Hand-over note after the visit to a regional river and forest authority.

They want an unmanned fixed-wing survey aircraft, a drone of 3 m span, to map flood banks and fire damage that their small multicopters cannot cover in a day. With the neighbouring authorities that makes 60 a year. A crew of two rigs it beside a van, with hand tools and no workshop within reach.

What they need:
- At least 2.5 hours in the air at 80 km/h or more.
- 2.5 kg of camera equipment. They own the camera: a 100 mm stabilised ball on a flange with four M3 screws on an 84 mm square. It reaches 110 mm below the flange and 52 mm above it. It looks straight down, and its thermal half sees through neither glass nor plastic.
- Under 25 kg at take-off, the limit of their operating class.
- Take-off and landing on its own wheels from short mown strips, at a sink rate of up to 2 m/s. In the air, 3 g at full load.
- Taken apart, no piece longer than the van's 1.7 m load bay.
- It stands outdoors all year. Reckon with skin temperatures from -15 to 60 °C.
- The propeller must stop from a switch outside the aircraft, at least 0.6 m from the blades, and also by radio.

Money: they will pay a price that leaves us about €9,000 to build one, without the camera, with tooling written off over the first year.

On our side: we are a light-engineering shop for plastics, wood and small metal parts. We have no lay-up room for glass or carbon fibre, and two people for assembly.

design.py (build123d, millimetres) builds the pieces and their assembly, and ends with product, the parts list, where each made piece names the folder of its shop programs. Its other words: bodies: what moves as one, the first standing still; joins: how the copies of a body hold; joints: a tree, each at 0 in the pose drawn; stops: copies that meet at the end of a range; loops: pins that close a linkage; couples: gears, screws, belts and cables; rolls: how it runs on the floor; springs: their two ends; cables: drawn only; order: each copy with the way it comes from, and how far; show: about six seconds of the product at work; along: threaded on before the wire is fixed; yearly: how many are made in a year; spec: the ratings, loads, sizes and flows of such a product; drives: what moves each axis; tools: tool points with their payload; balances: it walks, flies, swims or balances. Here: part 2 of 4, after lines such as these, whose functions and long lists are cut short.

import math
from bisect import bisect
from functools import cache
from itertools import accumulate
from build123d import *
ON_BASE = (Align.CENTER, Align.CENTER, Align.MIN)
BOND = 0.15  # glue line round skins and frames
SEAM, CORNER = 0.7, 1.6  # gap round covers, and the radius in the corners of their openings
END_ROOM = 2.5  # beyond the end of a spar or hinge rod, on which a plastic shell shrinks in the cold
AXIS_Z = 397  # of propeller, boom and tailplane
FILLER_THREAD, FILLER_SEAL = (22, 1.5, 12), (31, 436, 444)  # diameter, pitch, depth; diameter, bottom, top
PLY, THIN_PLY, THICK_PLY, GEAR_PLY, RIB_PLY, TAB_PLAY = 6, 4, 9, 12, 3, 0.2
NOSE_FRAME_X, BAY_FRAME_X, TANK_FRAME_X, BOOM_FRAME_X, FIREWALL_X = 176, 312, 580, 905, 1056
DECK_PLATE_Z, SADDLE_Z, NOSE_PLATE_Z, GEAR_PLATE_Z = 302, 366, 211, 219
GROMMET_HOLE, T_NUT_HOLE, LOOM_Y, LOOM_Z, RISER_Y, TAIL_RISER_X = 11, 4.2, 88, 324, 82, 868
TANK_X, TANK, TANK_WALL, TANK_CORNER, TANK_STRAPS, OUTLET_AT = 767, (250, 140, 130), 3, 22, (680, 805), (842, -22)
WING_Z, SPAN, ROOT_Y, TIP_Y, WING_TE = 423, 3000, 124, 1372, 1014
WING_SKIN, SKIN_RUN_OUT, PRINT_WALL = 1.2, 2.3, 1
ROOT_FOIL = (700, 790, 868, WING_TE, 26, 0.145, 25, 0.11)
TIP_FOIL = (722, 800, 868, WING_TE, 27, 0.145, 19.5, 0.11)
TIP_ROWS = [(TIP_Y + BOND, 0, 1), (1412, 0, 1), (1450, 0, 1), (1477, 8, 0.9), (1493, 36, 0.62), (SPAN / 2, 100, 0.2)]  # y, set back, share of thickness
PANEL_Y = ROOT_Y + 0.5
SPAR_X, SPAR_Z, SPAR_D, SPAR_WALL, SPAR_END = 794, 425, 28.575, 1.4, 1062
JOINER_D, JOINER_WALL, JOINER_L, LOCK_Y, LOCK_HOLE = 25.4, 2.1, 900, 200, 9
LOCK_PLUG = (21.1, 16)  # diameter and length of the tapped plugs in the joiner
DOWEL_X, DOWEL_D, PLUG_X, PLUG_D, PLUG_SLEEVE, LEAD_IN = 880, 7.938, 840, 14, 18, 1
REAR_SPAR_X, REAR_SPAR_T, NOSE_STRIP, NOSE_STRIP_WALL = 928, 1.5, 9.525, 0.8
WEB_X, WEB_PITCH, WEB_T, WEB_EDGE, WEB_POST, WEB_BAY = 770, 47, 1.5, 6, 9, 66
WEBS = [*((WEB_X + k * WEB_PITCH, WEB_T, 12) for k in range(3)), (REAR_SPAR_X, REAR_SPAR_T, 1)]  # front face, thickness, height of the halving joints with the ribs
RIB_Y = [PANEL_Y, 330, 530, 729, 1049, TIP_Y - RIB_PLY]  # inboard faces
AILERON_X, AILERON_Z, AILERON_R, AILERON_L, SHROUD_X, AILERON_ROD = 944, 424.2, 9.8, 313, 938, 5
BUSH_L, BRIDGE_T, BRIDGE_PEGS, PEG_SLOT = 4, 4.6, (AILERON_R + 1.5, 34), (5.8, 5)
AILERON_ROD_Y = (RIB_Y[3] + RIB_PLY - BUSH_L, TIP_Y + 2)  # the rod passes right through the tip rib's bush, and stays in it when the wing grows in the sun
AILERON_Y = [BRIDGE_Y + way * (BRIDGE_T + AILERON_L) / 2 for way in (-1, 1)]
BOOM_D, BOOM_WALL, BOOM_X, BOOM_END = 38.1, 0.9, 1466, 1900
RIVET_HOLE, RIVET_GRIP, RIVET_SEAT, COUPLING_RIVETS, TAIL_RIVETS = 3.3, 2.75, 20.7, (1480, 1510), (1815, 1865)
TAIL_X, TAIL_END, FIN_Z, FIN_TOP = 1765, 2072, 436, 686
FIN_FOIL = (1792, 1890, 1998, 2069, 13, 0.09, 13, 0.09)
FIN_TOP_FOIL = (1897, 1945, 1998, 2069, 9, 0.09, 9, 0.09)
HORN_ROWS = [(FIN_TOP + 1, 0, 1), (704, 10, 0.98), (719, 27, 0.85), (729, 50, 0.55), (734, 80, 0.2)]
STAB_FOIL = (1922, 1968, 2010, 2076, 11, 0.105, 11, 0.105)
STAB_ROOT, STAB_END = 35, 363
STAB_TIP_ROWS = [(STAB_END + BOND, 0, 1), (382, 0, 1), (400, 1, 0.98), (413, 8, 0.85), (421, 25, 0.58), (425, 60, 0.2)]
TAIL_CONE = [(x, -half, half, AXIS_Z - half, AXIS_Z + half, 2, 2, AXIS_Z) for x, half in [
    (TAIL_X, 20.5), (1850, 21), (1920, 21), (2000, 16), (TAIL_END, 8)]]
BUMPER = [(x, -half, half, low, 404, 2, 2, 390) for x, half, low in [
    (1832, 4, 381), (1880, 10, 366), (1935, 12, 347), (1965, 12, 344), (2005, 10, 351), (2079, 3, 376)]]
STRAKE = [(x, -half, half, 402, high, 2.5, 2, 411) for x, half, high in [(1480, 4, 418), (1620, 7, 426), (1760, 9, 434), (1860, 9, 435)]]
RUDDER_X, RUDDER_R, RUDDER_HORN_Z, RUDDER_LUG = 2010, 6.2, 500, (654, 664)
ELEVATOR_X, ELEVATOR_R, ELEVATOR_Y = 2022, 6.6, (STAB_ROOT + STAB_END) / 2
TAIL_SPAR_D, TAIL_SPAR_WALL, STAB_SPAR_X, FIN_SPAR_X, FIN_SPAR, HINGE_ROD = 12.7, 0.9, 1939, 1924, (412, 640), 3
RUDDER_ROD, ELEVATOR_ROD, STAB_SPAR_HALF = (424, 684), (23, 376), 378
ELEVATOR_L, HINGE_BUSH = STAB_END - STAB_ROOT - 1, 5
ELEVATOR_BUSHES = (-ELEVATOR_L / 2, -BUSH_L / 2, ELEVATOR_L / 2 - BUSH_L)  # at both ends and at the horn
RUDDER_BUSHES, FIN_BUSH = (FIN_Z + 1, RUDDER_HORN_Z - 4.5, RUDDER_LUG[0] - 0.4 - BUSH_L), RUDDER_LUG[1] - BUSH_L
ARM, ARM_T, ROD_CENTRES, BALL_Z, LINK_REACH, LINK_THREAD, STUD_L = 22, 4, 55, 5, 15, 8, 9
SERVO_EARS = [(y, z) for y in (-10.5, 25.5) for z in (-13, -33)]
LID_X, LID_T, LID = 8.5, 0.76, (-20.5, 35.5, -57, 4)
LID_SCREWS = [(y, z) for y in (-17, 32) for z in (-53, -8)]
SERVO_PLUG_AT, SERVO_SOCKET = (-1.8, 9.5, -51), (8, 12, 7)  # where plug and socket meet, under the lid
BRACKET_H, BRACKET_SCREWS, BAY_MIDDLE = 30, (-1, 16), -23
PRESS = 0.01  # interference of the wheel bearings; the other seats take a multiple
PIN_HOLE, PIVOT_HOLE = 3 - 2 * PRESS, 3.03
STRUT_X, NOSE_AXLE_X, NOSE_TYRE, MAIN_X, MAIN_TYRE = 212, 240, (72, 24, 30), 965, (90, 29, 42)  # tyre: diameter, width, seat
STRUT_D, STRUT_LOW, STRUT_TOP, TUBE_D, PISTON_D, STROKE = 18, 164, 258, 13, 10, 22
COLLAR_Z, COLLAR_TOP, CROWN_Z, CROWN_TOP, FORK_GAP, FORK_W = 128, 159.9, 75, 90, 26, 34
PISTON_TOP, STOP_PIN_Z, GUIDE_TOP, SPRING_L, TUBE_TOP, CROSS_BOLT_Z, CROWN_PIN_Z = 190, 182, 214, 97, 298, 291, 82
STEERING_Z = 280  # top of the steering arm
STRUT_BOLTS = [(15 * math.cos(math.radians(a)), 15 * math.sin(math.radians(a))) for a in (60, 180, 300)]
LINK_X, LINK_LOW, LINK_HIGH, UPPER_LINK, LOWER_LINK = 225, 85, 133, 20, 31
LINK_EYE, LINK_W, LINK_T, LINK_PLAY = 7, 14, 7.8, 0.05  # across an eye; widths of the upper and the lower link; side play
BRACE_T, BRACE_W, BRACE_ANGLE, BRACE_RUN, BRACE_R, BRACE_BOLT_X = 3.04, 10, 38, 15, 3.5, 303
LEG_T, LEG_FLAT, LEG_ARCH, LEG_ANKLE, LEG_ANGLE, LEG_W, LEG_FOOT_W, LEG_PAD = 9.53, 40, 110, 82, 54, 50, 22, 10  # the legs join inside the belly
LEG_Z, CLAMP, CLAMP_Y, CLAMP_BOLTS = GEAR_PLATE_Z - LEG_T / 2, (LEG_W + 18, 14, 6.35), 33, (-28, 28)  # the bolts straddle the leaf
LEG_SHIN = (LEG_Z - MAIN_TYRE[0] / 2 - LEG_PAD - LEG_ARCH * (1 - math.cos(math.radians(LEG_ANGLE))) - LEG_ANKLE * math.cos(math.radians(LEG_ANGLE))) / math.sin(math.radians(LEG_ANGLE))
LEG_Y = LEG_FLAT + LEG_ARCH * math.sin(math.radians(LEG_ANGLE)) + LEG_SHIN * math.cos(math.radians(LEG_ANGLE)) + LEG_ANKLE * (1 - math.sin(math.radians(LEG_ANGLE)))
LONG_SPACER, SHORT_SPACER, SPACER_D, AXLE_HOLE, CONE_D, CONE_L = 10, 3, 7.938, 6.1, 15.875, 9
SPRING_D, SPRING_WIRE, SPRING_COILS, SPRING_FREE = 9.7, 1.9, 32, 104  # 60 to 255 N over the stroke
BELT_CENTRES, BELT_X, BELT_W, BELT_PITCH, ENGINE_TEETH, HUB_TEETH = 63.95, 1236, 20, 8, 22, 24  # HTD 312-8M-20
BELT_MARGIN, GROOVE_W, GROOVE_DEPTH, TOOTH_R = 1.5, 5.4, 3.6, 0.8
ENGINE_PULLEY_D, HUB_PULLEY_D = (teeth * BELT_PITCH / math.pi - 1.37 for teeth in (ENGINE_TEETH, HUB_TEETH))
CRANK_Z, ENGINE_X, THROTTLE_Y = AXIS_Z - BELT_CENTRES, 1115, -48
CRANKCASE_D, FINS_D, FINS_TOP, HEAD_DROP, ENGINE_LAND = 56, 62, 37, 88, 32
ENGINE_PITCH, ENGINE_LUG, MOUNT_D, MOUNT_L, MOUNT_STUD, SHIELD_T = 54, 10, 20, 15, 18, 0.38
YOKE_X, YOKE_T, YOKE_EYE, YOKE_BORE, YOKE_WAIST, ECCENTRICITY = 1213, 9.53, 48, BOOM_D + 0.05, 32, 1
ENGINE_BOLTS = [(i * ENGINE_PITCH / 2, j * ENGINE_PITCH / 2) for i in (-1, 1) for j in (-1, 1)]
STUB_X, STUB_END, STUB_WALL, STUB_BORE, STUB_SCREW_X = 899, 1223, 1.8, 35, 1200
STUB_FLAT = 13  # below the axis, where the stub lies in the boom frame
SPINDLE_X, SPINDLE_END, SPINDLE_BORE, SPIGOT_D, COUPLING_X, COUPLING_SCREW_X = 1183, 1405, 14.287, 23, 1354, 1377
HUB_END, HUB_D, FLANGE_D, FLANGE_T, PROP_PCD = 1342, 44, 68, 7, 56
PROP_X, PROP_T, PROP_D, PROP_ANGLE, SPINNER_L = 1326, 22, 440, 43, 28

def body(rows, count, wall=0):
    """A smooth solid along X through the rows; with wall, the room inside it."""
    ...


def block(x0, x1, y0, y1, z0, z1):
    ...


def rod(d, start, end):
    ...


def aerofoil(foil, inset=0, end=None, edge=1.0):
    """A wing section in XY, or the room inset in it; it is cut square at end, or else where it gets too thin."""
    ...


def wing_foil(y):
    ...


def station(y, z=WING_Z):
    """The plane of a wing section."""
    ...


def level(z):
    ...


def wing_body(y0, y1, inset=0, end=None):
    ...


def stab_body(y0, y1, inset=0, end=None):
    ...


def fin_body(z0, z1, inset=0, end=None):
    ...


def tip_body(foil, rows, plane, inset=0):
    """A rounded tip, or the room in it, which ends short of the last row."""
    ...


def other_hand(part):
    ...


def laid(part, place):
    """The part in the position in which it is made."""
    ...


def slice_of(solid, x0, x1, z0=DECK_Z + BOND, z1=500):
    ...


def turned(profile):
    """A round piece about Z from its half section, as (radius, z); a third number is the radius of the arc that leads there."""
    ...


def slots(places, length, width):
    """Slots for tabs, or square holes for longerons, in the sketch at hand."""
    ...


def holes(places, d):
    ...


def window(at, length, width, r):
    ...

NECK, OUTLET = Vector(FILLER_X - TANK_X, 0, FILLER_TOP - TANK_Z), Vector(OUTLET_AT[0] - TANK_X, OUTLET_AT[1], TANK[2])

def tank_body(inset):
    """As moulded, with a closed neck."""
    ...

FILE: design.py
def make_tank():
    """Holds 3.9 litres near the centre of gravity. Its neck is tapped M22 x 1.5; its outlet is on top, so that a loose hose can't drain it"""
    outside, inside, (d, pitch, depth) = tank_body(0), tank_body(TANK_WALL), FILLER_THREAD
    with BuildPart() as tank:
        add(outside)
        add(inside, mode=Mode.SUBTRACT)
        split(bisect_by=level(NECK.Z), keep=Keep.BOTTOM)
        for size, at, deep in ((d, NECK, depth), (d - pitch, NECK, depth + 4), (GROMMET_HOLE, OUTLET, 6)):
            add(rod(size, at, at - Vector(0, 0, deep)), mode=Mode.SUBTRACT)
    return tank.part


# Servo linkages. In a linkage's frame Z is the hinge, X the way the arms point, and z = 0 the face that carries the ball studs
def linkage_frames():
    """For each: its frame, the side on which the servo stands, and whether the servo's case reaches toward the hinge."""
    slope = ROOT_FOIL[7]
    aileron = lambda side: Plane((AILERON_X, side * (AILERON_Y[0] + ARM_T / 2), AILERON_Z), x_dir=(slope, 0, -1), z_dir=(0, side, 0))
    elevator = lambda side: Plane((ELEVATOR_X, side * (ELEVATOR_Y + ARM_T / 2), AXIS_Z), x_dir=(0, 0, -1), z_dir=(0, side, 0))
    return {"left aileron": (aileron(-1), -1, True), "right aileron": (aileron(1), 1, True),
            "left elevator": (elevator(-1), -1, True), "right elevator": (elevator(1), 1, True),
            "rudder": (Plane((RUDDER_X, 0, RUDDER_HORN_Z), x_dir=(0, 1, 0), z_dir=(0, 0, 1)), 1, True),
            "steering": (Plane((STRUT_X, 0, STEERING_Z), x_dir=(1, 0, 0), z_dir=(0, 0, 1)), -1, True),
            "throttle": (Plane((FIREWALL_X + THICK_PLY + BRACKET_H, THROTTLE_Y, CRANK_Z), x_dir=(1, 0, 0), z_dir=(0, -1, 0)), -1, False)}


LINKAGES = linkage_frames()


def output_place(name):
    frame, side, _ = LINKAGES[name]
    return frame.location * Pos(0, side * ROD_CENTRES, 0)


def mirrored(name):
    """Whether that servo's case reaches toward -Y of its linkage."""
    _, side, toward = LINKAGES[name]
    return (side > 0) == toward


def bay_place(name, solid):
    """A feature of a servo bay, drawn beside a servo whose case reaches toward +Y, in its place."""
    return output_place(name) * (solid.mirror(Plane.XZ) if mirrored(name) else solid)


def bay_point(name, x, y, z):
    return output_place(name) * Pos(x, -y if mirrored(name) else y, z)


def bay_block(top=LID_X):
    """The walls of a servo bay, relieved between the bosses of the lid's screws."""
    reliefs = [block(-8, LID_X - 2, y, y + way * 10, LID_SCREWS[0][1] + 3.5, LID_SCREWS[1][1] - 3.5) for y, way in ((-15.3, -1), (30.3, 1))]
    return block(-7, top, LID[0] - 1.5, LID[1] + 1.5, LID[2] - 2, LID[3] + 2) - reliefs


def bay_room():
    """Room for a servo, its arm, plug, lead and screws, and the recess of the lid."""
    return [block(-5.8, 12, -8, 23, -43.5, 1.5), block(-0.8, 12, -14, 29, -37, 1.5), block(-5.8, 12, -8, 28, LID[2] + 2, -41),
            block(LID_X, 16, LID[0] - 0.3, LID[1] + 0.3, LID[2] - 0.3, LID[3] + 0.3), rod(7, (SERVO_PLUG_AT[0], 7.5, LID[2] - 3), (SERVO_PLUG_AT[0], 7.5, LID[2] + 3)),
            *(rod(1.7, (-8, y, z), (0, y, z)) for y, z in SERVO_EARS), *(rod(1.7, (1, y, z), (12, y, z)) for y, z in LID_SCREWS)]


def make_servo_lid():
    with BuildPart() as lid:
        with BuildSketch():
            with Locations(((LID[0] + LID[1]) / 2, (LID[2] + LID[3]) / 2)):
                RectangleRounded(LID[1] - LID[0], LID[3] - LID[2], 1)
            holes(LID_SCREWS, 2.4)
            with Locations((0, 2)):  # open slot for the servo's arm
                RectangleRounded(25, 14, 1, mode=Mode.SUBTRACT)
        extrude(amount=LID_T)
    return lid.part


def make_servo_bracket():
    """Stands the steering or throttle servo off its frame"""
    with BuildPart() as bracket:
        add(block(-BRACKET_H, -0.8, -14, 29, -37, -9))
        add([block(-5.5, 0, -8, 23, -40, 0), block(-BRACKET_H + 11, -8, -7, 22, -40, 0)], mode=Mode.SUBTRACT)
        add([rod(1.7, (-9, y, z), (0, y, z)) for y, z in SERVO_EARS], mode=Mode.SUBTRACT)
        add([rod(2.3, (-BRACKET_H - 1, y, BAY_MIDDLE), (-12, y, BAY_MIDDLE)) for y in BRACKET_SCREWS], mode=Mode.SUBTRACT)
    return bracket.part


PUSHROD_L = ROD_CENTRES - 2 * (LINK_REACH - LINK_THREAD + 1)


def make_pushrod():
    """M3 at both ends."""
    with BuildPart() as pushrod:
        Cylinder(1.5, PUSHROD_L, align=ON_BASE)
    return pushrod.part


def horn(lean=0.0):
    """A control horn in XY, its hole ARM from the hinge toward -Y; it is swept aft to clear the fixed surface."""
    tip = Vector(0, -ARM).rotate(Axis.Z, lean)
    with BuildSketch() as outline:
        Polygon((3, 0), (tip.X - 3.7, tip.Y + 1.4), (tip.X + 3.2, tip.Y - 2.3), (22, 0), align=None)
        with Locations(tip):
            Circle(4)
            Circle(1.6, mode=Mode.SUBTRACT)
    return outline.sketch


def flap_section(radius, chord, rise=0.0, inset=0.0):
    """A control surface in XY: a round nose about the hinge, and a wedge to the trailing edge, which lies rise above it."""
    r, edge = radius - inset, 1.0
    end = chord if not inset else chord * (1 - (inset + 0.5 - edge) / (radius - edge))
    half, lift = (edge if not inset else 0.5), rise * end / chord
    lean = math.atan2(r - half, end)
    top, bottom = Vector(r * math.sin(lean), r * math.cos(lean)), Vector(r * math.sin(lean), -r * math.cos(lean))
    corners = [bottom, Vector(end, lift - half), Vector(end, lift + half), top]
    return Face(Wire([Edge.make_three_point_arc(top, (-r, 0), bottom), *(Edge.make_line(a, b) for a, b in zip(corners, corners[1:]))]))


def flap(radius, chord, rise, length, bore, cuts, lean=None, middle=5):
    """A hollow control surface along Z, centred, with three ribs; with lean, a horn in its middle."""
    outline, room = flap_section(radius, chord, rise), flap_section(radius, chord, rise, 0.9)
    lever = None if lean is None else horn(lean)
    with BuildPart() as surface:
        extrude(outline, amount=length / 2, both=True)
        for way in (-1, 1):
            extrude(level(way * middle / 2) * room, amount=(length - middle) / 2 - 5, dir=(0, 0, way), mode=Mode.SUBTRACT)
        if lever:
            extrude(lever, amount=ARM_T / 2, both=True)
        add([rod(d, (x, 0, -length), (x, 0, length)) for x, d in ((0, bore), (radius + 1.5, 5))], mode=Mode.SUBTRACT)  # hinge, and way out for powder
        add(cuts, mode=Mode.SUBTRACT)
    return surface.part


AILERON = (AILERON_R, WING_TE - AILERON_X, WING_Z - AILERON_Z)


def peg_hole():
    """A slot along the chord for the bridge's rear peg, which only clocks the half; the front peg locates it"""
    with BuildPart() as slot:
        with BuildSketch(), Locations((BRIDGE_PEGS[1], 0)):
            SlotOverall(*PEG_SLOT)
        extrude(amount=AILERON_L, both=True)
    return slot.part


def make_aileron_inner():
    """A set screw over the horn locks the hinge rod, which goes in dry"""
    return flap(*AILERON, AILERON_L, AILERON_ROD + 0.2, [peg_hole(), rod(4, (0, 0, 0), (0, 12, 0))], math.degrees(math.atan(ROOT_FOIL[7])), 9)


def make_aileron_outer():
    return flap(*AILERON, AILERON_L, AILERON_ROD + 0.2, [peg_hole()])


def make_aileron_bridge():
    """Pegged and bonded between the halves on the bench, behind the middle hinge; it clocks and drives the outer one"""
    outline = flap_section(*AILERON)
    with BuildPart() as bridge:
        extrude(outline, amount=BRIDGE_T / 2, both=True)
        split(bisect_by=Plane.YZ.offset(BRIDGE_PEGS[0] - 3))
        with Locations(*[(x, 0) for x in BRIDGE_PEGS]):
            Cylinder(2.42, BRIDGE_T + 10)
    return bridge.part


def bush_seats(x, heights):
    """Seats of a tail surface's three bushes; the one at the horn goes in by a window in the nose"""
    low, middle, high = heights
    return [*(rod(HINGE_BUSH + 0.1, (x, 0, a), (x, 0, b + BUSH_L)) for a, b in ((low - 1, low), (middle - 1, middle), (high, high + 1))),
            block(x - 8, x + 2.8, -2.8, 2.8, middle - BUSH_L - 1.5, middle - 0.5)]


def make_elevator():
    return flap(ELEVATOR_R, STAB_FOIL[3] - ELEVATOR_X, 0, ELEVATOR_L, HINGE_ROD + 0.3, bush_seats(0, ELEVATOR_BUSHES), 0)


def stock(d, length, wall=None, lead_in=0):
    """A length of rod or tube along Z."""
    with BuildPart() as piece:
        Cylinder(d / 2, length, align=ON_BASE)
        if lead_in:
            chamfer(piece.edges().filter_by(GeomType.CIRCLE), lead_in)
        if wall:
            Cylinder(d / 2 - wall, length, align=ON_BASE, mode=Mode.SUBTRACT)
    return piece.part


def cross_drilled(d, length, wall, hole, places, lead_in=0):
    tube = stock(d, length, wall, lead_in)
    with BuildPart() as piece:
        add(tube)
        add([rod(hole, (0, -d, z), (0, d, z)) for z in places], mode=Mode.SUBTRACT)
    return piece.part


# Wing. Skins, webs, rear spar and nose strip are one closed ABS shell of five cells, which grows as one in the sun.
# It is bonded to the aluminium spar at the root only; the other ribs slide on the spar
def lid_window():
    """The opening round the aileron servo's lid, seen from below."""
    a, b = (bay_point("right aileron", LID_X + 0.7, y, z).position for y, z in ((LID[0], LID[2]), (LID[1], LID[3])))
    with BuildSketch() as opening:
        with Locations(((a.X + b.X) / 2, (a.Y + b.Y) / 2)):
            RectangleRounded(abs(b.X - a.X) + 1.6, abs(b.Y - a.Y) + 1.6, CORNER)
    return opening.sketch


def aileron_bay():
    with BuildSketch() as bay:
        with Locations((SHROUD_X, RIB_Y[3] + RIB_PLY - 0.8)):
            RectangleRounded(100, 700, CORNER, align=(Align.MIN, Align.MIN))
    return bay.sketch


OVER = Pos(0, 0, 2 * WING_Z) * Rot(180, 0, 0)


def skin(way):
    """The upper (1) or lower (-1) skin of the right wing."""
    opening, bay = level(380) * lid_window(), level(380) * aileron_bay()
    with BuildPart() as shell:
        add(wing_body(PANEL_Y, TIP_Y))
        add(wing_body(PANEL_Y - 5, TIP_Y + 5, WING_SKIN, WING_TE - SKIN_RUN_OUT), mode=Mode.SUBTRACT)
        add(block(600, 1100, 0, SPAN, WING_Z + way * BOND / 2, WING_Z + way * 50), mode=Mode.INTERSECT)
        extrude(bay, amount=100, dir=(0, 0, 1), mode=Mode.SUBTRACT)
        if way < 0:
            extrude(opening, amount=100, dir=(0, 0, 1), mode=Mode.SUBTRACT)
            add(rod(LOCK_HOLE, (SPAR_X, LOCK_Y, 380), (SPAR_X, LOCK_Y, WING_Z)), mode=Mode.SUBTRACT)
    return shell.part


@cache
def make_upper_skin_right():
    return skin(1)


def make_upper_skin_left():
    return other_hand(make_upper_skin_right())


@cache
def make_lower_skin_right():
    """It lies outside up, as it is formed."""
    return laid(skin(-1), OVER)


def make_lower_skin_left():
    return other_hand(make_lower_skin_right())


def nose_strip_x(y):
    return wing_foil(y)[0] + WING_SKIN + NOSE_STRIP / 2 + 0.03


def rib(k):
    """Rib k from the root"""
    thickness, lug, rise = PLY if k == 0 else RIB_PLY, k > 3, SPAR_Z - WING_Z
    y = RIB_Y[k] + thickness
    outline = Face(aerofoil(wing_foil(y), WING_SKIN + BOND, SHROUD_X - 4 if lug else WING_TE - 12))
    with BuildPart() as plate:
        with BuildSketch():
            add(outline)
            if lug:
                with Locations((AILERON_X - 6, AILERON_Z - WING_Z)):
                    SlotCenterToCenter(12, 15)
            if k > 2:
                holes([(AILERON_X, AILERON_Z - WING_Z)], AILERON_ROD + 2.1)
            holes([(SPAR_X, rise)], SPAR_D + TAB_PLAY)
            holes([(756, 2)], 24)
            if k == 0:
                holes([(DOWEL_X, rise)], DOWEL_D + TAB_PLAY)
                holes([(PLUG_X, rise)], PLUG_D + TAB_PLAY)
            else:
                holes([(PLUG_X, 1.5)], 26)
                window((896, 1.5), 38, 15, 7)
                for x, web_t, lap in WEBS:
                    slots([(x + web_t / 2, lap + 10)], web_t, 20)
            if 0 < k < 5:
                with Locations((nose_strip_x(y) - 5, 0)):
                    SlotCenterToCenter(10, NOSE_STRIP + TAB_PLAY, mode=Mode.SUBTRACT)
        extrude(amount=thickness)
    return plate.part


def make_root_rib():
    return rib(0)


def make_inner_rib():
    return rib(1)


def make_middle_rib():
    return rib(2)


def make_aileron_rib():
    return rib(3)


def make_hinge_rib():
    return rib(4)


def make_tip_rib():
    return rib(5)


def between_skins(x, thickness, y):
    """Bottom and top of a web at y, less the glue line."""
    strip = Face(Wire.make_polygon([(x, -40), (x + thickness, -40), (x + thickness, 40), (x, 40)]))
    heights = [v.Y for v in (Face(aerofoil(wing_foil(y), WING_SKIN + BOND / 3)) & strip).vertices()]
    return max(h for h in heights if h < 0), min(h for h in heights if h > 0)


def wing_web(x, thickness, lap, windows=True):
    """Notched over the ribs, and bonded to both skins along the whole span"""
    ribs = [PANEL_Y + PLY, *(y + RIB_PLY / 2 for y in RIB_Y[1:])]
    edges, openings = [(y, *between_skins(x, thickness, y)) for y in (*ribs[:-1], TIP_Y)], []
    for a, b in zip(ribs, ribs[1:]):
        count = round((b - a) / WEB_BAY)
        pitch = (b - a - WEB_POST) / count
        openings += [(y := a + WEB_POST / 2 + (k + 0.5) * pitch, pitch - WEB_POST, *between_skins(x, thickness, y)) for k in range(count) if windows]
    with BuildPart() as web:
        with BuildSketch():
            Polygon(*((y, low) for y, low, _ in edges), *((y, high) for y, _, high in reversed(edges)), align=None)
            slots([(y, lap - 20) for y in ribs[1:]], RIB_PLY, 40)
            for y, length, low, high in openings:
                window((y, (low + high) / 2), length, high - low - 2 * WEB_EDGE, 8)
        extrude(amount=thickness)
    return web.part


def make_front_web():
    return wing_web(*WEBS[0])


def make_middle_web():
    return wing_web(*WEBS[1])


def make_rear_web():
    return wing_web(*WEBS[2])


def make_rear_spar():
    """It closes the shell ahead of the aileron."""
    return wing_web(*WEBS[3], windows=False)


NOSE_STRIP_L = RIB_Y[5] - PANEL_Y - PLY - 1


def make_nose_strip():
    """A tube that backs the skins' seam along the leading edge"""
    return stock(NOSE_STRIP, NOSE_STRIP_L, NOSE_STRIP_WALL)


def make_spar_tube():
    return cross_drilled(SPAR_D, SPAR_END - PANEL_Y, SPAR_WALL, 4.2, [LOCK_Y - PANEL_Y])


def make_joiner():
    return cross_drilled(JOINER_D, JOINER_L, JOINER_WALL, 4.2, [JOINER_L / 2 - LOCK_Y, JOINER_L / 2 + LOCK_Y], LEAD_IN)


def make_lock_plug():
    """Bonded in the joiner; M4 for the wing's lock screw."""
    return cross_drilled(*LOCK_PLUG, None, 4, [LOCK_PLUG[1] / 2])


DOWEL_L = 2 * ROOT_Y + 30


def make_dowel():
    return stock(DOWEL_D, DOWEL_L, lead_in=LEAD_IN)


def make_aileron_rod():
    return stock(AILERON_ROD, AILERON_ROD_Y[1] - AILERON_ROD_Y[0])


def make_lock_block():
    """Leads the wing's lock screw from the lower skin to the spar"""
    with BuildPart() as guide:
        with BuildSketch(Plane.XZ):
            Circle(SPAR_D / 2 + 2.5)
            Rectangle(13, 22.5, align=(Align.CENTER, Align.MAX))
            Circle(SPAR_D / 2 + 0.1, mode=Mode.SUBTRACT)
        extrude(amount=8, both=True)
        add(rod(7.8, (0, 0, -25), (0, 0, 0)), mode=Mode.SUBTRACT)
    return guide.part


@cache
def make_servo_box_right():
    outside, room = bay_place("right aileron", bay_block()), [bay_place("right aileron", solid) for solid in bay_room()]
    span = outside.bounding_box()
    with BuildPart() as box:
        add(outside)
        add(block(REAR_SPAR_X - 5, REAR_SPAR_X, span.min.Y + 1, span.max.Y - 1, WING_Z - 7, WING_Z + 6))  # pad on the rear spar
        add(block(WEBS[2][0] + WEB_T, span.min.X + 3, span.min.Y + 1, span.max.Y - 1, WING_Z - 14.5, WING_Z - 7))  # and on the rear web
        add(room, mode=Mode.SUBTRACT)
    return box.part


def make_servo_box_left():
    return other_hand(make_servo_box_right())


@cache
def make_wing_tip_right():
    y, floor = TIP_ROWS[0][0], AILERON_ROD_Y[1] + END_ROOM
    room = tip_body(TIP_FOIL, TIP_ROWS, station, PRINT_WALL) & block(600, 1100, y + 1.2, SPAN, 380, 470)
    with BuildPart() as tip:
        add(tip_body(TIP_FOIL, TIP_ROWS, station))
        add(room, mode=Mode.SUBTRACT)
        add(rod(SPAR_D, (SPAR_X, y - RIB_PLY - 1, SPAR_Z), (SPAR_X, y + 1, SPAR_Z)))  # spigot in the tip rib
        add([rod(SPAR_D - 4, (SPAR_X, y - 16, SPAR_Z), (SPAR_X, y + 4, SPAR_Z)), rod(20, (870, y - 1, SPAR_Z), (870, y + 4, SPAR_Z))], mode=Mode.SUBTRACT)
        add(rod(AILERON_ROD + 4, (AILERON_X, y, AILERON_Z), (AILERON_X, floor + 1.5, AILERON_Z)))  # blind pocket round the end of the aileron's rod
        add(rod(AILERON_ROD + 1, (AILERON_X, y - 1, AILERON_Z), (AILERON_X, floor, AILERON_Z)), mode=Mode.SUBTRACT)
    return tip.part


def make_wing_tip_left():
    return other_hand(make_wing_tip_right())


# Tail
def make_boom():
    """Its four rivet holes lie on one line, and so set the tail level with the wing."""
    tube = stock(BOOM_D, BOOM_END - BOOM_X, BOOM_WALL)
    with BuildPart() as boom:
        add(tube)
        add([rod(RIVET_HOLE, (0, 0, x - BOOM_X), (BOOM_D, 0, x - BOOM_X)) for x in COUPLING_RIVETS + TAIL_RIVETS], mode=Mode.SUBTRACT)
    return boom.part


def boom_room(x0, x1):
    return rod(BOOM_D + BOND, (x0, 0, AXIS_Z), (x1, 0, AXIS_Z))


def make_strake():
    with BuildPart() as strake:
        add(slice_of(body(STRAKE, 8), 0, TAIL_X - BOND))
        add(boom_room(BOOM_X, BOOM_END), mode=Mode.SUBTRACT)
    return strake.part


def make_tail_body():
    """Socket on the boom's end, with the roots of fin and tailplane and the tail bumper."""
    root = STAB_ROOT - BOND
    outside = [body(TAIL_CONE, 10), body(BUMPER, 12), fin_body(AXIS_Z + 4, FIN_Z), stab_body(-root, root), slice_of(body(STRAKE, 8), TAIL_X, 1850)]
    sockets = [block(RUDDER_X - 5, RUDDER_X + 5, -20, 20, RUDDER_ROD[0] - 2, FIN_Z), *(block(ELEVATOR_X - 5, ELEVATOR_X + 5, side * (ELEVATOR_ROD[0] - 2), side * root, 380, 420) for side in (-1, 1))]
    inside = [slice_of(body(TAIL_CONE, 10, 2), BOOM_END - 5, 2050, 300), slice_of(body(BUMPER, 12, 2.5), 1906, 2030, 300, 388),
              fin_body(AXIS_Z + 6, FIN_Z - 2, 1.5, 2052) - sockets, stab_body(2 - root, root - 2, 1.5, 2060) - sockets]
    with BuildPart() as tail:
        for solid in outside:
            add(solid)
        for solid in inside:
            add(solid, mode=Mode.SUBTRACT)
        add(rod(BOOM_D + 3, (TAIL_X + 20, 0, AXIS_Z), (BOOM_END + 2, 0, AXIS_Z)))
        add(rod(TAIL_SPAR_D + 3.5, (STAB_SPAR_X, 1 - root, AXIS_Z), (STAB_SPAR_X, root - 1, AXIS_Z)))
        add(rod(TAIL_SPAR_D + 4, (FIN_SPAR_X, 0, FIN_SPAR[0] - 2), (FIN_SPAR_X, 0, FIN_Z - 1)))
        add([boom_room(TAIL_X - 1, BOOM_END), rod(BOOM_D - 4, (BOOM_END - 1, 0, AXIS_Z), (BOOM_END + 3, 0, AXIS_Z))], mode=Mode.SUBTRACT)
        add(rod(TAIL_SPAR_D + 0.2, (STAB_SPAR_X, -40, AXIS_Z), (STAB_SPAR_X, 40, AXIS_Z)), mode=Mode.SUBTRACT)
        add(rod(TAIL_SPAR_D + 0.2, (FIN_SPAR_X, 0, FIN_SPAR[0]), (FIN_SPAR_X, 0, FIN_Z + 1)), mode=Mode.SUBTRACT)
        add([rod(HINGE_ROD + 0.1, (ELEVATOR_X, side * ELEVATOR_ROD[0], AXIS_Z), (ELEVATOR_X, side * 40, AXIS_Z)) for side in (-1, 1)], mode=Mode.SUBTRACT)
        add(rod(HINGE_ROD + 0.1, (RUDDER_X, 0, RUDDER_ROD[0]), (RUDDER_X, 0, FIN_Z + 1)), mode=Mode.SUBTRACT)
        add([rod(12, (TAIL_LEAD_X, -40, AXIS_Z), (TAIL_LEAD_X, 40, AXIS_Z)), rod(12, (FIN_LEAD_X, 0, FIN_Z - 5), (FIN_LEAD_X, 0, FIN_Z + 1))], mode=Mode.SUBTRACT)
        add([rod(d, (x, y, AXIS_Z), (x, 25, AXIS_Z)) for x in TAIL_RIVETS for d, y in ((RIVET_HOLE, 0), (8, RIVET_SEAT))], mode=Mode.SUBTRACT)
        with BuildSketch(Plane.XZ):  # vent in the port side of the fin's root
            Polygon((1770, 420), (1792, 420), (1822, 428), (1822, 431), (1770, 431), align=None)
        extrude(amount=15, mode=Mode.SUBTRACT)
    return tail.part


TAIL_LEAD_X, FIN_LEAD_X = ELEVATOR_X - ROD_CENTRES + 7.5, RUDDER_X - ROD_CENTRES + 7.5


def fixed_surface(name, outside, rooms, cuts):
    """A hollow fin or stabiliser with the bay of its servo."""
    rim = bay_place(name, bay_block(14)) & outside
    with BuildPart() as surface:
        add(outside)
        add(rooms, mode=Mode.SUBTRACT)
        add(rim)
        add(bay_place(name, bay_block()))
        add([bay_place(name, solid) for solid in bay_room()], mode=Mode.SUBTRACT)
        add(cuts, mode=Mode.SUBTRACT)
    return surface.part


@cache
def make_stabiliser_right():
    ribs = [STAB_ROOT, 100, 280, STAB_END]
    rooms = [stab_body(a + 1.5, b - 1.5, PRINT_WALL, ELEVATOR_X - 8.5) for a, b in zip(ribs, ribs[1:])]
    cuts = [rod(d, (x, 0, AXIS_Z), (x, end, AXIS_Z)) for x, d, end in ((ELEVATOR_X, 2 * ELEVATOR_R + 1.4, 400), (STAB_SPAR_X, TAIL_SPAR_D + 0.2, 400), (TAIL_LEAD_X, 12, 120))]
    return fixed_surface("right elevator", stab_body(STAB_ROOT, STAB_END, 0, ELEVATOR_X - 4.4), rooms, cuts + [rod(12, (TAIL_LEAD_X, 250, AXIS_Z), (TAIL_LEAD_X, 400, AXIS_Z))])


def make_stabiliser_left():
    return other_hand(make_stabiliser_right())


def make_stabiliser_tip():
    """Bonded to the stabiliser only. It slides on the ends of spar and hinge rod, so that the elevator's bay grows with the elevator"""
    plane = lambda y: station(y, 0)
    y = STAB_TIP_ROWS[0][0]
    sockets = [block(x0, x1, y, STAB_SPAR_HALF + END_ROOM + 1.5, -20, 20) for x0, x1 in ((STAB_FOIL[0], STAB_SPAR_X + 8), (ELEVATOR_X - 4, ELEVATOR_X + 4))]
    room = tip_body(STAB_FOIL, STAB_TIP_ROWS, plane, PRINT_WALL) & (block(STAB_FOIL[0], STAB_FOIL[3] - 8, y + 1.2, 500, -20, 20) - sockets)
    with BuildPart() as tip:
        add(tip_body(STAB_FOIL, STAB_TIP_ROWS, plane))
        add(room, mode=Mode.SUBTRACT)
        add([rod(d, (x, y - 1, 0), (x, end, 0)) for x, d, end in
             ((STAB_SPAR_X, TAIL_SPAR_D + 0.2, STAB_SPAR_HALF + END_ROOM), (ELEVATOR_X, HINGE_ROD + 0.2, ELEVATOR_ROD[1] + END_ROOM), (TAIL_LEAD_X, 12, y + 4))], mode=Mode.SUBTRACT)
    return tip.part


FIN_SWEEP = Rot(0, math.degrees(math.atan((FIN_TOP_FOIL[0] - FIN_FOIL[0]) / (FIN_TOP - FIN_Z))), 0)


def make_fin():
    """Its own z runs along the leading edge."""
    ribs = [FIN_Z + BOND, 560, FIN_SPAR[1] - 5, FIN_TOP]
    rooms = [fin_body(a + 1.5, b - 1.5, 1.2, RUDDER_X - 9) for a, b in zip(ribs, ribs[1:])]
    cove = [rod(2 * RUDDER_R + 1.4, (RUDDER_X, 0, a), (RUDDER_X, 0, b)) for a, b in ((FIN_Z, RUDDER_LUG[0]), (RUDDER_LUG[1], FIN_TOP + 1))]
    cuts = [*cove, rod(TAIL_SPAR_D + 0.2, (FIN_SPAR_X, 0, FIN_Z), (FIN_SPAR_X, 0, FIN_SPAR[1] + 1)),
            rod(12, (FIN_LEAD_X, 0, FIN_Z), (FIN_LEAD_X, 0, FIN_Z + 5)), rod(9, (FIN_LEAD_X, 0, 550), (FIN_LEAD_X, 0, FIN_SPAR[1]))]
    shell = fixed_surface("rudder", fin_body(ribs[0], FIN_TOP, 0, RUDDER_X - 4.2), rooms, cuts)
    with BuildPart() as fin:
        add(shell)
        with BuildSketch(level(RUDDER_LUG[0])):  # upper hinge
            with Locations((RUDDER_X - 3, 0)):
                SlotCenterToCenter(6, 8)
            holes([(RUDDER_X, 0)], HINGE_ROD + 0.3)
        extrude(amount=RUDDER_LUG[1] - RUDDER_LUG[0])
        add(rod(HINGE_BUSH + 0.1, (RUDDER_X, 0, FIN_BUSH), (RUDDER_X, 0, FIN_TOP)), mode=Mode.SUBTRACT)
    return laid(fin.part, FIN_SWEEP.inverse())

def make_rudder():
    """Its top reaches forward over the fin as a balance horn."""
    chord, foot, top = FIN_FOIL[3] - RUDDER_X, FIN_Z + 1, HORN_ROWS[0][0]
    at = lambda z: Pos(RUDDER_X, 0, z)
    outline, room = at(foot) * flap_section(RUDDER_R, chord), flap_section(RUDDER_R, chord, 0, 0.9)
    lever = at(RUDDER_HORN_Z - ARM_T) * horn().mirror(Plane.XZ)
    post = block(RUDDER_X - 7, RUDDER_X + 7, -20, 20, RUDDER_LUG[0] - 6, 800)
    rooms = [Solid.extrude(at(low) * room, (0, 0, high - low)) for low, high in ((foot + 5, RUDDER_HORN_Z - 5), (RUDDER_HORN_Z + 2, top - 1))]
    rooms.append(tip_body(FIN_TOP_FOIL, HORN_ROWS, level, PRINT_WALL) & block(1800, FIN_FOIL[3] - 10, -20, 20, top + 1.2, 800))
    with BuildPart() as rudder:
        extrude(outline, amount=top - foot, dir=(0, 0, 1))
        add(tip_body(FIN_TOP_FOIL, HORN_ROWS, level))
        for hollow in rooms:
            add(hollow - post, mode=Mode.SUBTRACT)
        extrude(lever, amount=ARM_T, dir=(0, 0, 1))
        add(block(RUDDER_X - 10, RUDDER_X + 5.5, -10, 10, RUDDER_LUG[0] - 0.4, RUDDER_LUG[1] + 0.4), mode=Mode.SUBTRACT)
        add(rod(HINGE_ROD + 0.3, (RUDDER_X, 0, FIN_Z), (RUDDER_X, 0, 750)), mode=Mode.SUBTRACT)
        add(bush_seats(RUDDER_X, RUDDER_BUSHES), mode=Mode.SUBTRACT)
        add([rod(5, (RUDDER_X + 11, 0, FIN_Z), (RUDDER_X + 11, 0, top + 4)), rod(8, (1960, 0, top - 1), (1960, 0, top + 4))], mode=Mode.SUBTRACT)  # ways out for powder
    return rudder.part


def make_stabiliser_spar():
    return stock(TAIL_SPAR_D, 2 * STAB_SPAR_HALF, TAIL_SPAR_WALL)


def make_fin_spar():
    return stock(TAIL_SPAR_D, FIN_SPAR[1] - FIN_SPAR[0], TAIL_SPAR_WALL)


def make_elevator_rod():
    return stock(HINGE_ROD, ELEVATOR_ROD[1] - ELEVATOR_ROD[0])


def make_rudder_rod():
    return stock(HINGE_ROD, RUDDER_ROD[1] - RUDDER_ROD[0])


# Landing gear
def bent_strip(start, heading, thickness, steps):
    """The side view of a bent strip in XY; steps are lengths, or (radius, degrees) of its middle line. Also where it ends."""
    here, way, sides = Vector(start), Vector(1, 0).rotate(Axis.Z, heading), ([], [])
    for step in steps:
        left = way.rotate(Axis.Z, 90)
        if isinstance(step, tuple):
            centre = here + left * math.copysign(*step)
            for side, sign in zip(sides, (1, -1)):
                arm = here + left * (sign * thickness / 2) - centre
                side.append(Edge.make_three_point_arc(*(centre + arm.rotate(Axis.Z, step[1] * share) for share in (0, 0.5, 1))))
            here, way = centre + (here - centre).rotate(Axis.Z, step[1]), way.rotate(Axis.Z, step[1])
        else:
            for side, sign in zip(sides, (1, -1)):
                side.append(Edge.make_line(here + left * (sign * thickness / 2), here + left * (sign * thickness / 2) + way * step))
            here += way * step
    a, b = sides
    return Face(Wire([*a, Edge.make_line(a[-1] @ 1, b[-1] @ 1), *b, Edge.make_line(b[0] @ 0, a[0] @ 0)])), here


def make_main_bow():
    """One arched leaf for both main legs; they narrow toward the axles."""
    arch, knee = bent_strip((0, LEG_Z), 0, LEG_T, [LEG_FLAT, (LEG_ARCH, -LEG_ANGLE)])
    way = Vector(1, 0).rotate(Axis.Z, -LEG_ANGLE)
    ankle, _ = bent_strip(knee + way * LEG_SHIN, -LEG_ANGLE, LEG_T, [(LEG_ANKLE, LEG_ANGLE - 90), LEG_PAD])
    shin = Plane((0, knee.X, knee.Y), x_dir=(0, way.X, way.Y), z_dir=(0, -way.Y, way.X))
    axle = MAIN_TYRE[0] / 2
    with BuildPart() as bow:
        extrude(Plane.YZ * arch, amount=LEG_W / 2, both=True)
        with BuildSketch(shin):
            Polygon((0, -LEG_W / 2), (LEG_SHIN, -LEG_FOOT_W / 2), (LEG_SHIN, LEG_FOOT_W / 2), (0, LEG_W / 2), align=None)
        extrude(amount=LEG_T / 2, both=True)
        extrude(Plane.YZ * ankle, amount=LEG_FOOT_W / 2, both=True)
        add(rod(LEG_FOOT_W, (0, LEG_Y - LEG_T / 2, axle), (0, LEG_Y + LEG_T / 2, axle)))
        add(rod(AXLE_HOLE, (0, LEG_Y - 5, axle), (0, LEG_Y + 5, axle)), mode=Mode.SUBTRACT)
        mirror(about=Plane.XZ)
    return bow.part


def bolt_strip(width, thickness, hole):
    with BuildPart() as strip:
        with BuildSketch():
            RectangleRounded(CLAMP[0], width, 3)
            holes([(x, 0) for x in CLAMP_BOLTS], hole)
        extrude(amount=thickness)
    return strip.part


def make_leg_clamp():
    return bolt_strip(*CLAMP[1:], 5.5)


def make_leg_nut_plate():
    """Tapped M5, and bonded on the gear plate, so that the bow is changed from outside"""
    return bolt_strip(CLAMP[1], 7.94, 5)


def hub_profile(seat):
    """Half of a wheel hub's section, from the middle outward: rim, dished face and the seat of a 686 bearing."""
    r = seat / 2
    return [(r, 10), (r + 3, 10), (r + 3, 11.5), (r + 2.5, 12), (r - 1, 12), (r - 3, 10), (6.8, 10), (6.5 - PRESS / 2, 9.7), (6.5 - PRESS / 2, 5), (5.5, 5)]


def wheel_hub(seat):
    half = hub_profile(seat)
    return turned(half + [(r, -z) for r, z in reversed(half)])


def make_main_hub():
    return wheel_hub(MAIN_TYRE[2])


def make_nose_hub():
    return wheel_hub(NOSE_TYRE[2])


def make_long_spacer():
    return stock(SPACER_D, LONG_SPACER, (SPACER_D - AXLE_HOLE) / 2)


def make_short_spacer():
    return stock(SPACER_D, SHORT_SPACER, (SPACER_D - AXLE_HOLE) / 2)


CONE_PROFILE = [(AXLE_HOLE / 2, CONE_L), (SPACER_D / 2, CONE_L), (SPACER_D / 2, CONE_L - 1.5), (CONE_D / 2, 4), (CONE_D / 2, 0), (AXLE_HOLE / 2, 0)]


def make_axle_cone():
    """Stands on the leg, and bears on the inner ring only."""
    return turned(CONE_PROFILE)


STRUT_FLANGE, STRUT_FLANGE_T, BUSH_D = 40, 6, 15
STRUT_PROFILE = [(BUSH_D / 2, STRUT_LOW + 0.3), (BUSH_D / 2 + 0.3, STRUT_LOW), (STRUT_D / 2, STRUT_LOW), (STRUT_D / 2, NOSE_PLATE_Z - STRUT_FLANGE_T),
                 (STRUT_FLANGE / 2, NOSE_PLATE_Z - STRUT_FLANGE_T), (STRUT_FLANGE / 2, NOSE_PLATE_Z), (STRUT_D / 2, NOSE_PLATE_Z), (STRUT_D / 2, STRUT_TOP - 0.3),
                 (STRUT_D / 2 - 0.3, STRUT_TOP), (BUSH_D / 2 + 0.3, STRUT_TOP), (BUSH_D / 2, STRUT_TOP - 0.3)]


def make_strut_housing():
    blank = turned(STRUT_PROFILE)
    with BuildPart() as housing:
        add(blank)
        add([rod(4, (x, y, NOSE_PLATE_Z - 10), (x, y, NOSE_PLATE_Z + 1)) for x, y in STRUT_BOLTS], mode=Mode.SUBTRACT)
    return housing.part


TUBE_BORE, SPRING_BORE, TUBE_R, STOP_SLOT_W = PISTON_D + 0.1, 10.3, TUBE_D / 2 - 0.025, 3.6
TUBE_PROFILE = [(TUBE_BORE / 2, COLLAR_Z - 2), (7.1, COLLAR_Z - 2), (7.1, COLLAR_Z), (TUBE_R, COLLAR_Z), (TUBE_R, TUBE_TOP - 0.4), (TUBE_R - 0.4, TUBE_TOP),
                (SPRING_BORE / 2, TUBE_TOP), (SPRING_BORE / 2, GUIDE_TOP), (TUBE_BORE / 2, GUIDE_TOP)]


def make_steering_tube():
    """The ends of its two slots stop the piston."""
    blank = turned(TUBE_PROFILE)
    with BuildPart() as tube:
        add(blank)
        with BuildSketch(Plane.XZ):
            with Locations((0, STOP_PIN_Z + STROKE / 2)):
                SlotOverall(STROKE + 3, STOP_SLOT_W, rotation=90)
            with Locations((0, CROSS_BOLT_Z)):
                Circle(1.6)
        extrude(amount=10, both=True, mode=Mode.SUBTRACT)
    return tube.part


PISTON_PROFILE = [(0, CROWN_Z), (PISTON_D / 2 - 0.5, CROWN_Z), (PISTON_D / 2, CROWN_Z + 0.5), (PISTON_D / 2, PISTON_TOP - 0.5), (PISTON_D / 2 - 0.5, PISTON_TOP), (0, PISTON_TOP)]


def make_piston():
    blank = turned(PISTON_PROFILE)
    with BuildPart() as piston:
        add(blank)
        add([rod(PIN_HOLE, (0, -6, z), (0, 6, z)) for z in (CROWN_PIN_Z, STOP_PIN_Z)], mode=Mode.SUBTRACT)
    return piston.part


def make_spring():
    return stock(SPRING_D, SPRING_L, SPRING_WIRE)


LUG_X = LINK_X - STRUT_X
LUG_HALF, LUG_END, LUG_SLOT, SLOT_X, COLLAR_D, LUG_H = LINK_W / 2, LUG_X + 4, LINK_T + LINK_PLAY, LUG_X - 5.3, 19, 10
LINK_THROAT = 7  # from a pin to the upper link's web


def link_slot():
    with BuildSketch() as slot:
        with Locations((SLOT_X + 10, 0)):
            RectangleRounded(20, LUG_SLOT, 1.7)
    return slot.sketch


def collar_outline():
    with BuildSketch() as outline:
        Circle(COLLAR_D / 2)
        with Locations((SLOT_X, 0)):  # flats for the cheeks of the upper link
            Rectangle(LUG_END, COLLAR_D, align=(Align.MIN, Align.CENTER), mode=Mode.SUBTRACT)
        Rectangle(LUG_END, LINK_T, align=(Align.MIN, Align.CENTER))
        fillet([v for v in outline.vertices() if abs(v.X - SLOT_X) < 0.01 and abs(v.Y) < LUG_SLOT / 2], 1.6)
    return outline.sketch


def make_link_collar():
    outline = collar_outline()
    with BuildPart() as collar:
        extrude(outline, amount=LUG_H)
        with Locations((0, 0, LUG_H)):
            Cylinder(COLLAR_D / 2, COLLAR_TOP - COLLAR_Z - LUG_H, align=ON_BASE)
        Cylinder(TUBE_D / 2, 100, mode=Mode.SUBTRACT)
        add(rod(PIN_HOLE, (LUG_X, -8, LINK_HIGH - COLLAR_Z), (LUG_X, 8, LINK_HIGH - COLLAR_Z)), mode=Mode.SUBTRACT)
    return collar.part


def fork_outline():
    """The fork from the side: its legs trail behind the strut."""
    axle = Vector(NOSE_AXLE_X - STRUT_X, NOSE_TYRE[0] / 2)
    rear, front = (axle + Vector(8, 0).rotate(Axis.Z, a) for a in (20, 215))
    with BuildSketch() as outline:
        with BuildLine():
            Polyline(front, (-1, 63), (-10, 67), (-10, CROWN_TOP), (LUG_END, CROWN_TOP), (LUG_END, 79), (10, 72), rear)
            ThreePointArc(rear, axle + Vector(0, -8), front)
        make_face()
        fillet([v for v in outline.vertices() if 60 < v.Y < 80], 7)
    return outline.sketch


def fork_relief(side):
    with BuildSketch() as relief:
        with Locations((SLOT_X + 10, side * (LUG_HALF + 10))):
            RectangleRounded(20, 20, 3.3)
    return relief.sketch


CROWN_CORNER = [(-10, 6), (-2, FORK_W / 2)]  # the crown narrows toward its front


def make_fork():
    outline, cuts = Plane.XZ * fork_outline(), [level(LINK_LOW - 5) * sketch for sketch in (link_slot(), fork_relief(-1), fork_relief(1))]
    with BuildPart() as fork:
        extrude(outline, amount=FORK_W / 2, both=True)
        add(block(-20, 50, -FORK_GAP / 2, FORK_GAP / 2, 0, CROWN_Z), mode=Mode.SUBTRACT)
        for sketch in cuts:
            extrude(sketch, amount=20, dir=(0, 0, 1), mode=Mode.SUBTRACT)
        with BuildSketch(level(CROWN_TOP)):
            Polygon(*CROWN_CORNER, (CROWN_CORNER[0][0], FORK_W / 2), align=None)
            mirror(about=Plane.XZ)
        extrude(amount=-30, mode=Mode.SUBTRACT)
        add(rod(PISTON_D, (0, 0, CROWN_Z - 1), (0, 0, 100)), mode=Mode.SUBTRACT)
        add([rod(d, (x, -20, z), (x, 20, z)) for d, x, z in FORK_HOLES], mode=Mode.SUBTRACT)
    return fork.part


FORK_HOLES = [(AXLE_HOLE, NOSE_AXLE_X - STRUT_X, NOSE_TYRE[0] / 2), (PIN_HOLE, 0, CROWN_PIN_Z), (PIN_HOLE, LUG_X, LINK_LOW)]


def link_outline(length):
    with BuildSketch() as outline, Locations((length / 2, 0)):
        SlotCenterToCenter(length, LINK_EYE)
    return outline.sketch


def make_upper_link():
    """Forked at both ends: it turns on the collar's pin, and the knee's pin is pressed into it."""
    outline = link_outline(UPPER_LINK)
    with BuildPart() as link:
        with BuildSketch():
            add(outline)
            holes([(0, 0)], PIVOT_HOLE)
            holes([(UPPER_LINK, 0)], PIN_HOLE)
        extrude(amount=LINK_W)
        with Locations((0, 0, LINK_W / 2), (UPPER_LINK, 0, LINK_W / 2)):
            Box(2 * LINK_THROAT, 2 * LINK_EYE, LUG_SLOT, mode=Mode.SUBTRACT)
    return link.part


def make_lower_link():
    outline = link_outline(LOWER_LINK)
    with BuildPart() as link:
        with BuildSketch():
            add(outline)
            holes([(0, 0), (LOWER_LINK, 0)], PIVOT_HOLE)
        extrude(amount=LINK_T)
    return link.part


BRACE_TANGENT = (BRACE_R + BRACE_T / 2) * math.tan(math.radians(BRACE_ANGLE / 2))
BRACE_RISE = NOSE_PLATE_Z - STRUT_LOW
BRACE_STEPS = [BRACE_RUN - BRACE_TANGENT, BRACE_RISE / math.sin(math.radians(BRACE_ANGLE)) - 2 * BRACE_TANGENT,
               BRACE_BOLT_X - STRUT_X - BRACE_RUN - BRACE_RISE / math.tan(math.radians(BRACE_ANGLE)) - BRACE_TANGENT]


def make_brace():
    r = BRACE_R + BRACE_T / 2
    side, end = bent_strip((0, BRACE_T / 2), 0, BRACE_T, [BRACE_STEPS[0], (r, BRACE_ANGLE), BRACE_STEPS[1], (r, -BRACE_ANGLE), BRACE_STEPS[2]])
    with BuildPart() as brace:
        extrude(Plane.XZ * side, amount=BRACE_W / 2, both=True)
        Cylinder(BUSH_D / 2 + 3, BRACE_T, align=ON_BASE)
        Cylinder(BUSH_D / 2 + 0.1, 10, mode=Mode.SUBTRACT)
        with Locations((end.X, 0, end.Y)):
            Cylinder(BRACE_W / 2, BRACE_T)
            Cylinder(2.25, 10, mode=Mode.SUBTRACT)
    return brace.part


def make_steering_cap():
    """Seats the spring, carries the strut on its top bush, and is the steering arm"""
    low, top = STRUT_TOP + 1.1, TUBE_TOP + 4
    with BuildPart() as cap:
        add(rod(COLLAR_D + 1, (0, 0, low), (0, 0, top)) & block(-20, 20, -9.5, 9.5, 0, 400))
        with BuildSketch(level(STEERING_Z - ARM_T)):
            Polygon((4, -8), (ARM + 1, -3.8), (ARM + 1, 3.8), (4, 8), align=None)
            with Locations((ARM, 0)):
                Circle(4)
            holes([(ARM, 0)], 3.2)
        extrude(amount=ARM_T)
        add(rod(TUBE_D + 0.2, (0, 0, low - 1), (0, 0, TUBE_TOP)), mode=Mode.SUBTRACT)
        add(rod(PISTON_D - 0.2, (0, 0, PISTON_TOP + SPRING_L), (0, 0, top)))
        add(rod(3.2, (0, -12, CROSS_BOLT_Z), (0, 12, CROSS_BOLT_Z)), mode=Mode.SUBTRACT)
    return cap.part


# Propeller drive; its round pieces have their z along the aircraft's x., except propeller and spinner
STUB_L, STUB_STEP = STUB_END - STUB_X, BOOM_FRAME_X + PLY - STUB_X
STUB_SEAT = [(STUB_BORE / 2 + 0.4, STUB_L), (STUB_BORE / 2, STUB_L - 0.4), (STUB_BORE / 2, SPINDLE_X - STUB_X - 2)]


def make_boom_stub():
    """Its end is bored for the spindle. The step at its front clocks it in the boom frame, and stops it there with the pulleys in line."""
    tube, seat = cross_drilled(BOOM_D, STUB_L, STUB_WALL, 4.5, [STUB_SCREW_X - STUB_X]), turned([(0, STUB_L), *STUB_SEAT, (0, STUB_SEAT[-1][1])])
    with BuildPart() as stub:
        add(tube)
        add(seat, mode=Mode.SUBTRACT)
        add(block(-BOOM_D, BOOM_D, -STUB_FLAT, -BOOM_D, 0, STUB_STEP), mode=Mode.SUBTRACT)
    return stub.part


STANDOFF_D, STANDOFF_BORE, STANDOFF_L = 9.525, 5.3, ENGINE_X - FIREWALL_X - THICK_PLY - SHIELD_T - MOUNT_L


def make_firewall_facing():
    """Keeps the carburettor's spit and flame off the wood."""
    with BuildPart() as facing:
        with BuildSketch():
            RectangleRounded(ENGINE_PITCH + 24, ENGINE_PITCH + 24, 6)
            holes(ENGINE_BOLTS, 5.5)
        extrude(amount=SHIELD_T)
    return facing.part


YOKE_CENTRES, SLIT, SHIELD_SCREWS = math.hypot(BELT_CENTRES, ECCENTRICITY), 3.175, [(17, -22), (17, 22)]
PINCH_SCREWS = [-YOKE_CENTRES / 2 + way * 5.5 for way in (-1, 1)]


def yoke_outline(bore):
    """The engine's eye is at the origin, and x points down."""
    with BuildSketch() as outline:
        with Locations((0, 0), (-YOKE_CENTRES, 0)):
            Circle(YOKE_EYE / 2)
        with Locations((-YOKE_CENTRES / 2, 0)):
            Rectangle(YOKE_CENTRES, YOKE_WAIST)
        with Locations((SHIELD_SCREWS[1][0], 0)):
            SlotCenterToCenter(2 * SHIELD_SCREWS[1][1], 9, rotation=90)
        holes([(0, 0), (-YOKE_CENTRES, 0)], bore)
    return outline.sketch


def make_yoke():
    """Ties the engine's nose to the boom stub beside the belt. The engine follows the boom on its rubber mounts, so that tail loads leave the belt's tension alone."""
    outline = yoke_outline(YOKE_BORE)
    with BuildPart() as yoke:
        with BuildSketch():
            add(outline)
            holes(SHIELD_SCREWS, 3)
            with Locations((-YOKE_CENTRES / 2, 0)):
                Rectangle(YOKE_CENTRES, SLIT, mode=Mode.SUBTRACT)
        extrude(amount=YOKE_T)
        add([rod(4.3, (x, -YOKE_WAIST, YOKE_T / 2), (x, YOKE_WAIST, YOKE_T / 2)) for x in PINCH_SCREWS], mode=Mode.SUBTRACT)
    return yoke.part


ECCENTRIC_FLANGE, ECCENTRIC_L, ECCENTRIC_BORE = (44, 4), 9.5, ENGINE_LAND + 0.04
ECCENTRIC_PROFILE = [(BOOM_D / 2 - 0.5, ECCENTRIC_L), (BOOM_D / 2, ECCENTRIC_L - 0.5), (BOOM_D / 2, 0), (ECCENTRIC_FLANGE[0] / 2, 0), (ECCENTRIC_FLANGE[0] / 2, -ECCENTRIC_FLANGE[1])]


def make_eccentric():
    """A hook spanner in its slit turns it to tension the belt; the yoke's screws then squeeze it onto the engine's nose."""
    blank = turned([(0, ECCENTRIC_L), *ECCENTRIC_PROFILE, (0, -ECCENTRIC_FLANGE[1])])
    with BuildPart() as eccentric:
        add(blank)
        with BuildSketch(), Locations((-ECCENTRICITY, 0)):
            Circle(ECCENTRIC_BORE / 2)
            Rectangle(BOOM_D, SLIT, align=(Align.MIN, Align.CENTER))
        extrude(amount=ECCENTRIC_L, both=True, mode=Mode.SUBTRACT)
    return eccentric.part


SHIELD_W, SHIELD_TOP, SHIELD_LEG, SHIELD_ROOF, SHIELD_ANGLE, SHIELD_R = 68, 12, 30, 44, 70, 3


def shield_blank(length):
    with BuildSketch() as blank:
        with Locations((SHIELD_TOP, 0)):
            Rectangle(length, SHIELD_W, align=(Align.MIN, Align.CENTER))
        holes([(0, 0)], BOOM_D + 1)
        holes(SHIELD_SCREWS, 3.4)
    return blank.sketch


def make_heat_shield():
    """Hangs from the yoke between silencer and belt, and roofs the exhaust stub."""
    leg = shield_blank(SHIELD_LEG)
    roof, _ = bent_strip((SHIELD_TOP + SHIELD_LEG, SHIELD_T / 2), 0, SHIELD_T, [(SHIELD_R + SHIELD_T / 2, SHIELD_ANGLE), SHIELD_ROOF])
    with BuildPart() as shield:
        extrude(leg, amount=SHIELD_T)
        extrude(Plane.XZ * roof, amount=SHIELD_W / 2, both=True)
    return shield.part


FLYWHEEL_D, FLYWHEEL_DISH, FLYWHEEL_L, FLYWHEEL_WEB, CRANK_BORE, KEYWAY = 82, 68, 10, 2.5, 10.02, (3.04, 6.4)  # keyway: width, and top from the axis


def make_flywheel():
    """Takes a third of each firing pulse off the belt. The nut clamps it and the pulley to the engine's knurled driver, as it would a propeller."""
    with BuildPart() as flywheel:
        Cylinder(FLYWHEEL_D / 2, FLYWHEEL_L, align=ON_BASE)
        with Locations((0, 0, FLYWHEEL_WEB)):
            Cylinder(FLYWHEEL_DISH / 2, FLYWHEEL_L, align=ON_BASE, mode=Mode.SUBTRACT)
        with BuildSketch():
            Circle(CRANK_BORE / 2)
            Rectangle(KEYWAY[1], KEYWAY[0], align=(Align.MIN, Align.CENTER))
        extrude(amount=FLYWHEEL_L, mode=Mode.SUBTRACT)
    return flywheel.part


def make_standoff():
    return stock(STANDOFF_D, STANDOFF_L, (STANDOFF_D - STANDOFF_BORE) / 2)


PLUG_R, NUT_END = STUB_BORE / 2 - 0.04, HUB_END + 10
SPINDLE_ROOMS = [(24, STUB_END), (19, HUB_END - 12)]  # diameter, and how far aft it is drilled
SPINDLE_OUTSIDE = [(PLUG_R - 0.5, SPINDLE_X), (PLUG_R, SPINDLE_X + 0.5), (PLUG_R, STUB_END), (19, STUB_END), (19, STUB_END + 4), (14.3, STUB_END + 11), (14.3, BELT_X),
                   (12.5, BELT_X), (12.5, NUT_END - 1), (SPIGOT_D / 2 - 0.02, NUT_END + 0.5), (SPIGOT_D / 2 - 0.02, SPINDLE_END - 0.6), (SPIGOT_D / 2 - 0.6, SPINDLE_END)]


def make_spindle():
    """Carries the hub's two 6805 bearings and the boom; M25 x 1.5 for the lock nut. The tail wiring runs through it."""
    blank = turned([(SPINDLE_BORE / 2, SPINDLE_X), *SPINDLE_OUTSIDE, (SPINDLE_BORE / 2, SPINDLE_END)])
    with BuildPart() as spindle:
        add(blank)
        add([rod(d, (0, 0, SPINDLE_X), (0, 0, end)) for d, end in SPINDLE_ROOMS], mode=Mode.SUBTRACT)
        add([rod(4, (0, -20, z), (0, 20, z)) for z in (STUB_SCREW_X, COUPLING_SCREW_X)], mode=Mode.SUBTRACT)
    return spindle.part


SLEEVE = (28.575, HUB_END - BELT_X - 14, 1.7)  # diameter, length, wall


def make_bearing_sleeve():
    return stock(*SLEEVE)


FLANGE_X, TEETH_END, HUB_WAIST = PROP_X - PROP_T / 2, BELT_X + BELT_W + 2 * BELT_MARGIN, 39
HUB_OUTSIDE = [(HUB_PULLEY_D / 2, BELT_X), (HUB_PULLEY_D / 2, TEETH_END), (HUB_WAIST / 2, TEETH_END), (HUB_WAIST / 2, FLANGE_X - FLANGE_T), (FLANGE_D / 2, FLANGE_X - FLANGE_T),
               (FLANGE_D / 2, FLANGE_X), (HUB_D / 2, FLANGE_X), (HUB_D / 2, HUB_END - 0.5), (HUB_D / 2 - 0.5, HUB_END)]
HUB_SEAT = (37 - 2 * PRESS) / 2  # 6805 bearings
HUB_INSIDE = [(19, HUB_END), (HUB_SEAT, HUB_END - 0.5), (HUB_SEAT, HUB_END - 7), (17, HUB_END - 7), (17, BELT_X + 7), (HUB_SEAT, BELT_X + 7), (HUB_SEAT, BELT_X + 0.5), (19, BELT_X)]
PROP_BOLTS = [(PROP_PCD / 2 * math.cos(k * math.pi / 3), PROP_PCD / 2 * math.sin(k * math.pi / 3)) for k in range(6)]


def groove_outline(d):
    """One round groove of an HTD 8M pulley, toward +X, with the rounded tips of the teeth beside it."""
    r, centre, reach = GROOVE_W / 2, Vector(d / 2 - GROOVE_DEPTH + GROOVE_W / 2, 0), d / 2 - TOOTH_R
    tip = Vector(reach, 0).rotate(Axis.Z, math.degrees(math.acos((reach ** 2 + centre.X ** 2 - (r + TOOTH_R) ** 2) / (2 * reach * centre.X))))
    flank, crest = centre + (tip - centre).normalized() * r, tip.normalized() * d / 2
    with BuildSketch() as groove:
        with BuildLine():
            RadiusArc((centre.X - r, 0), flank, r)
            RadiusArc(flank, crest, -TOOTH_R)
            Polyline(crest, (d, crest.Y), (d, 0))
            mirror(about=Plane.XZ)
        make_face()
    return groove.sketch
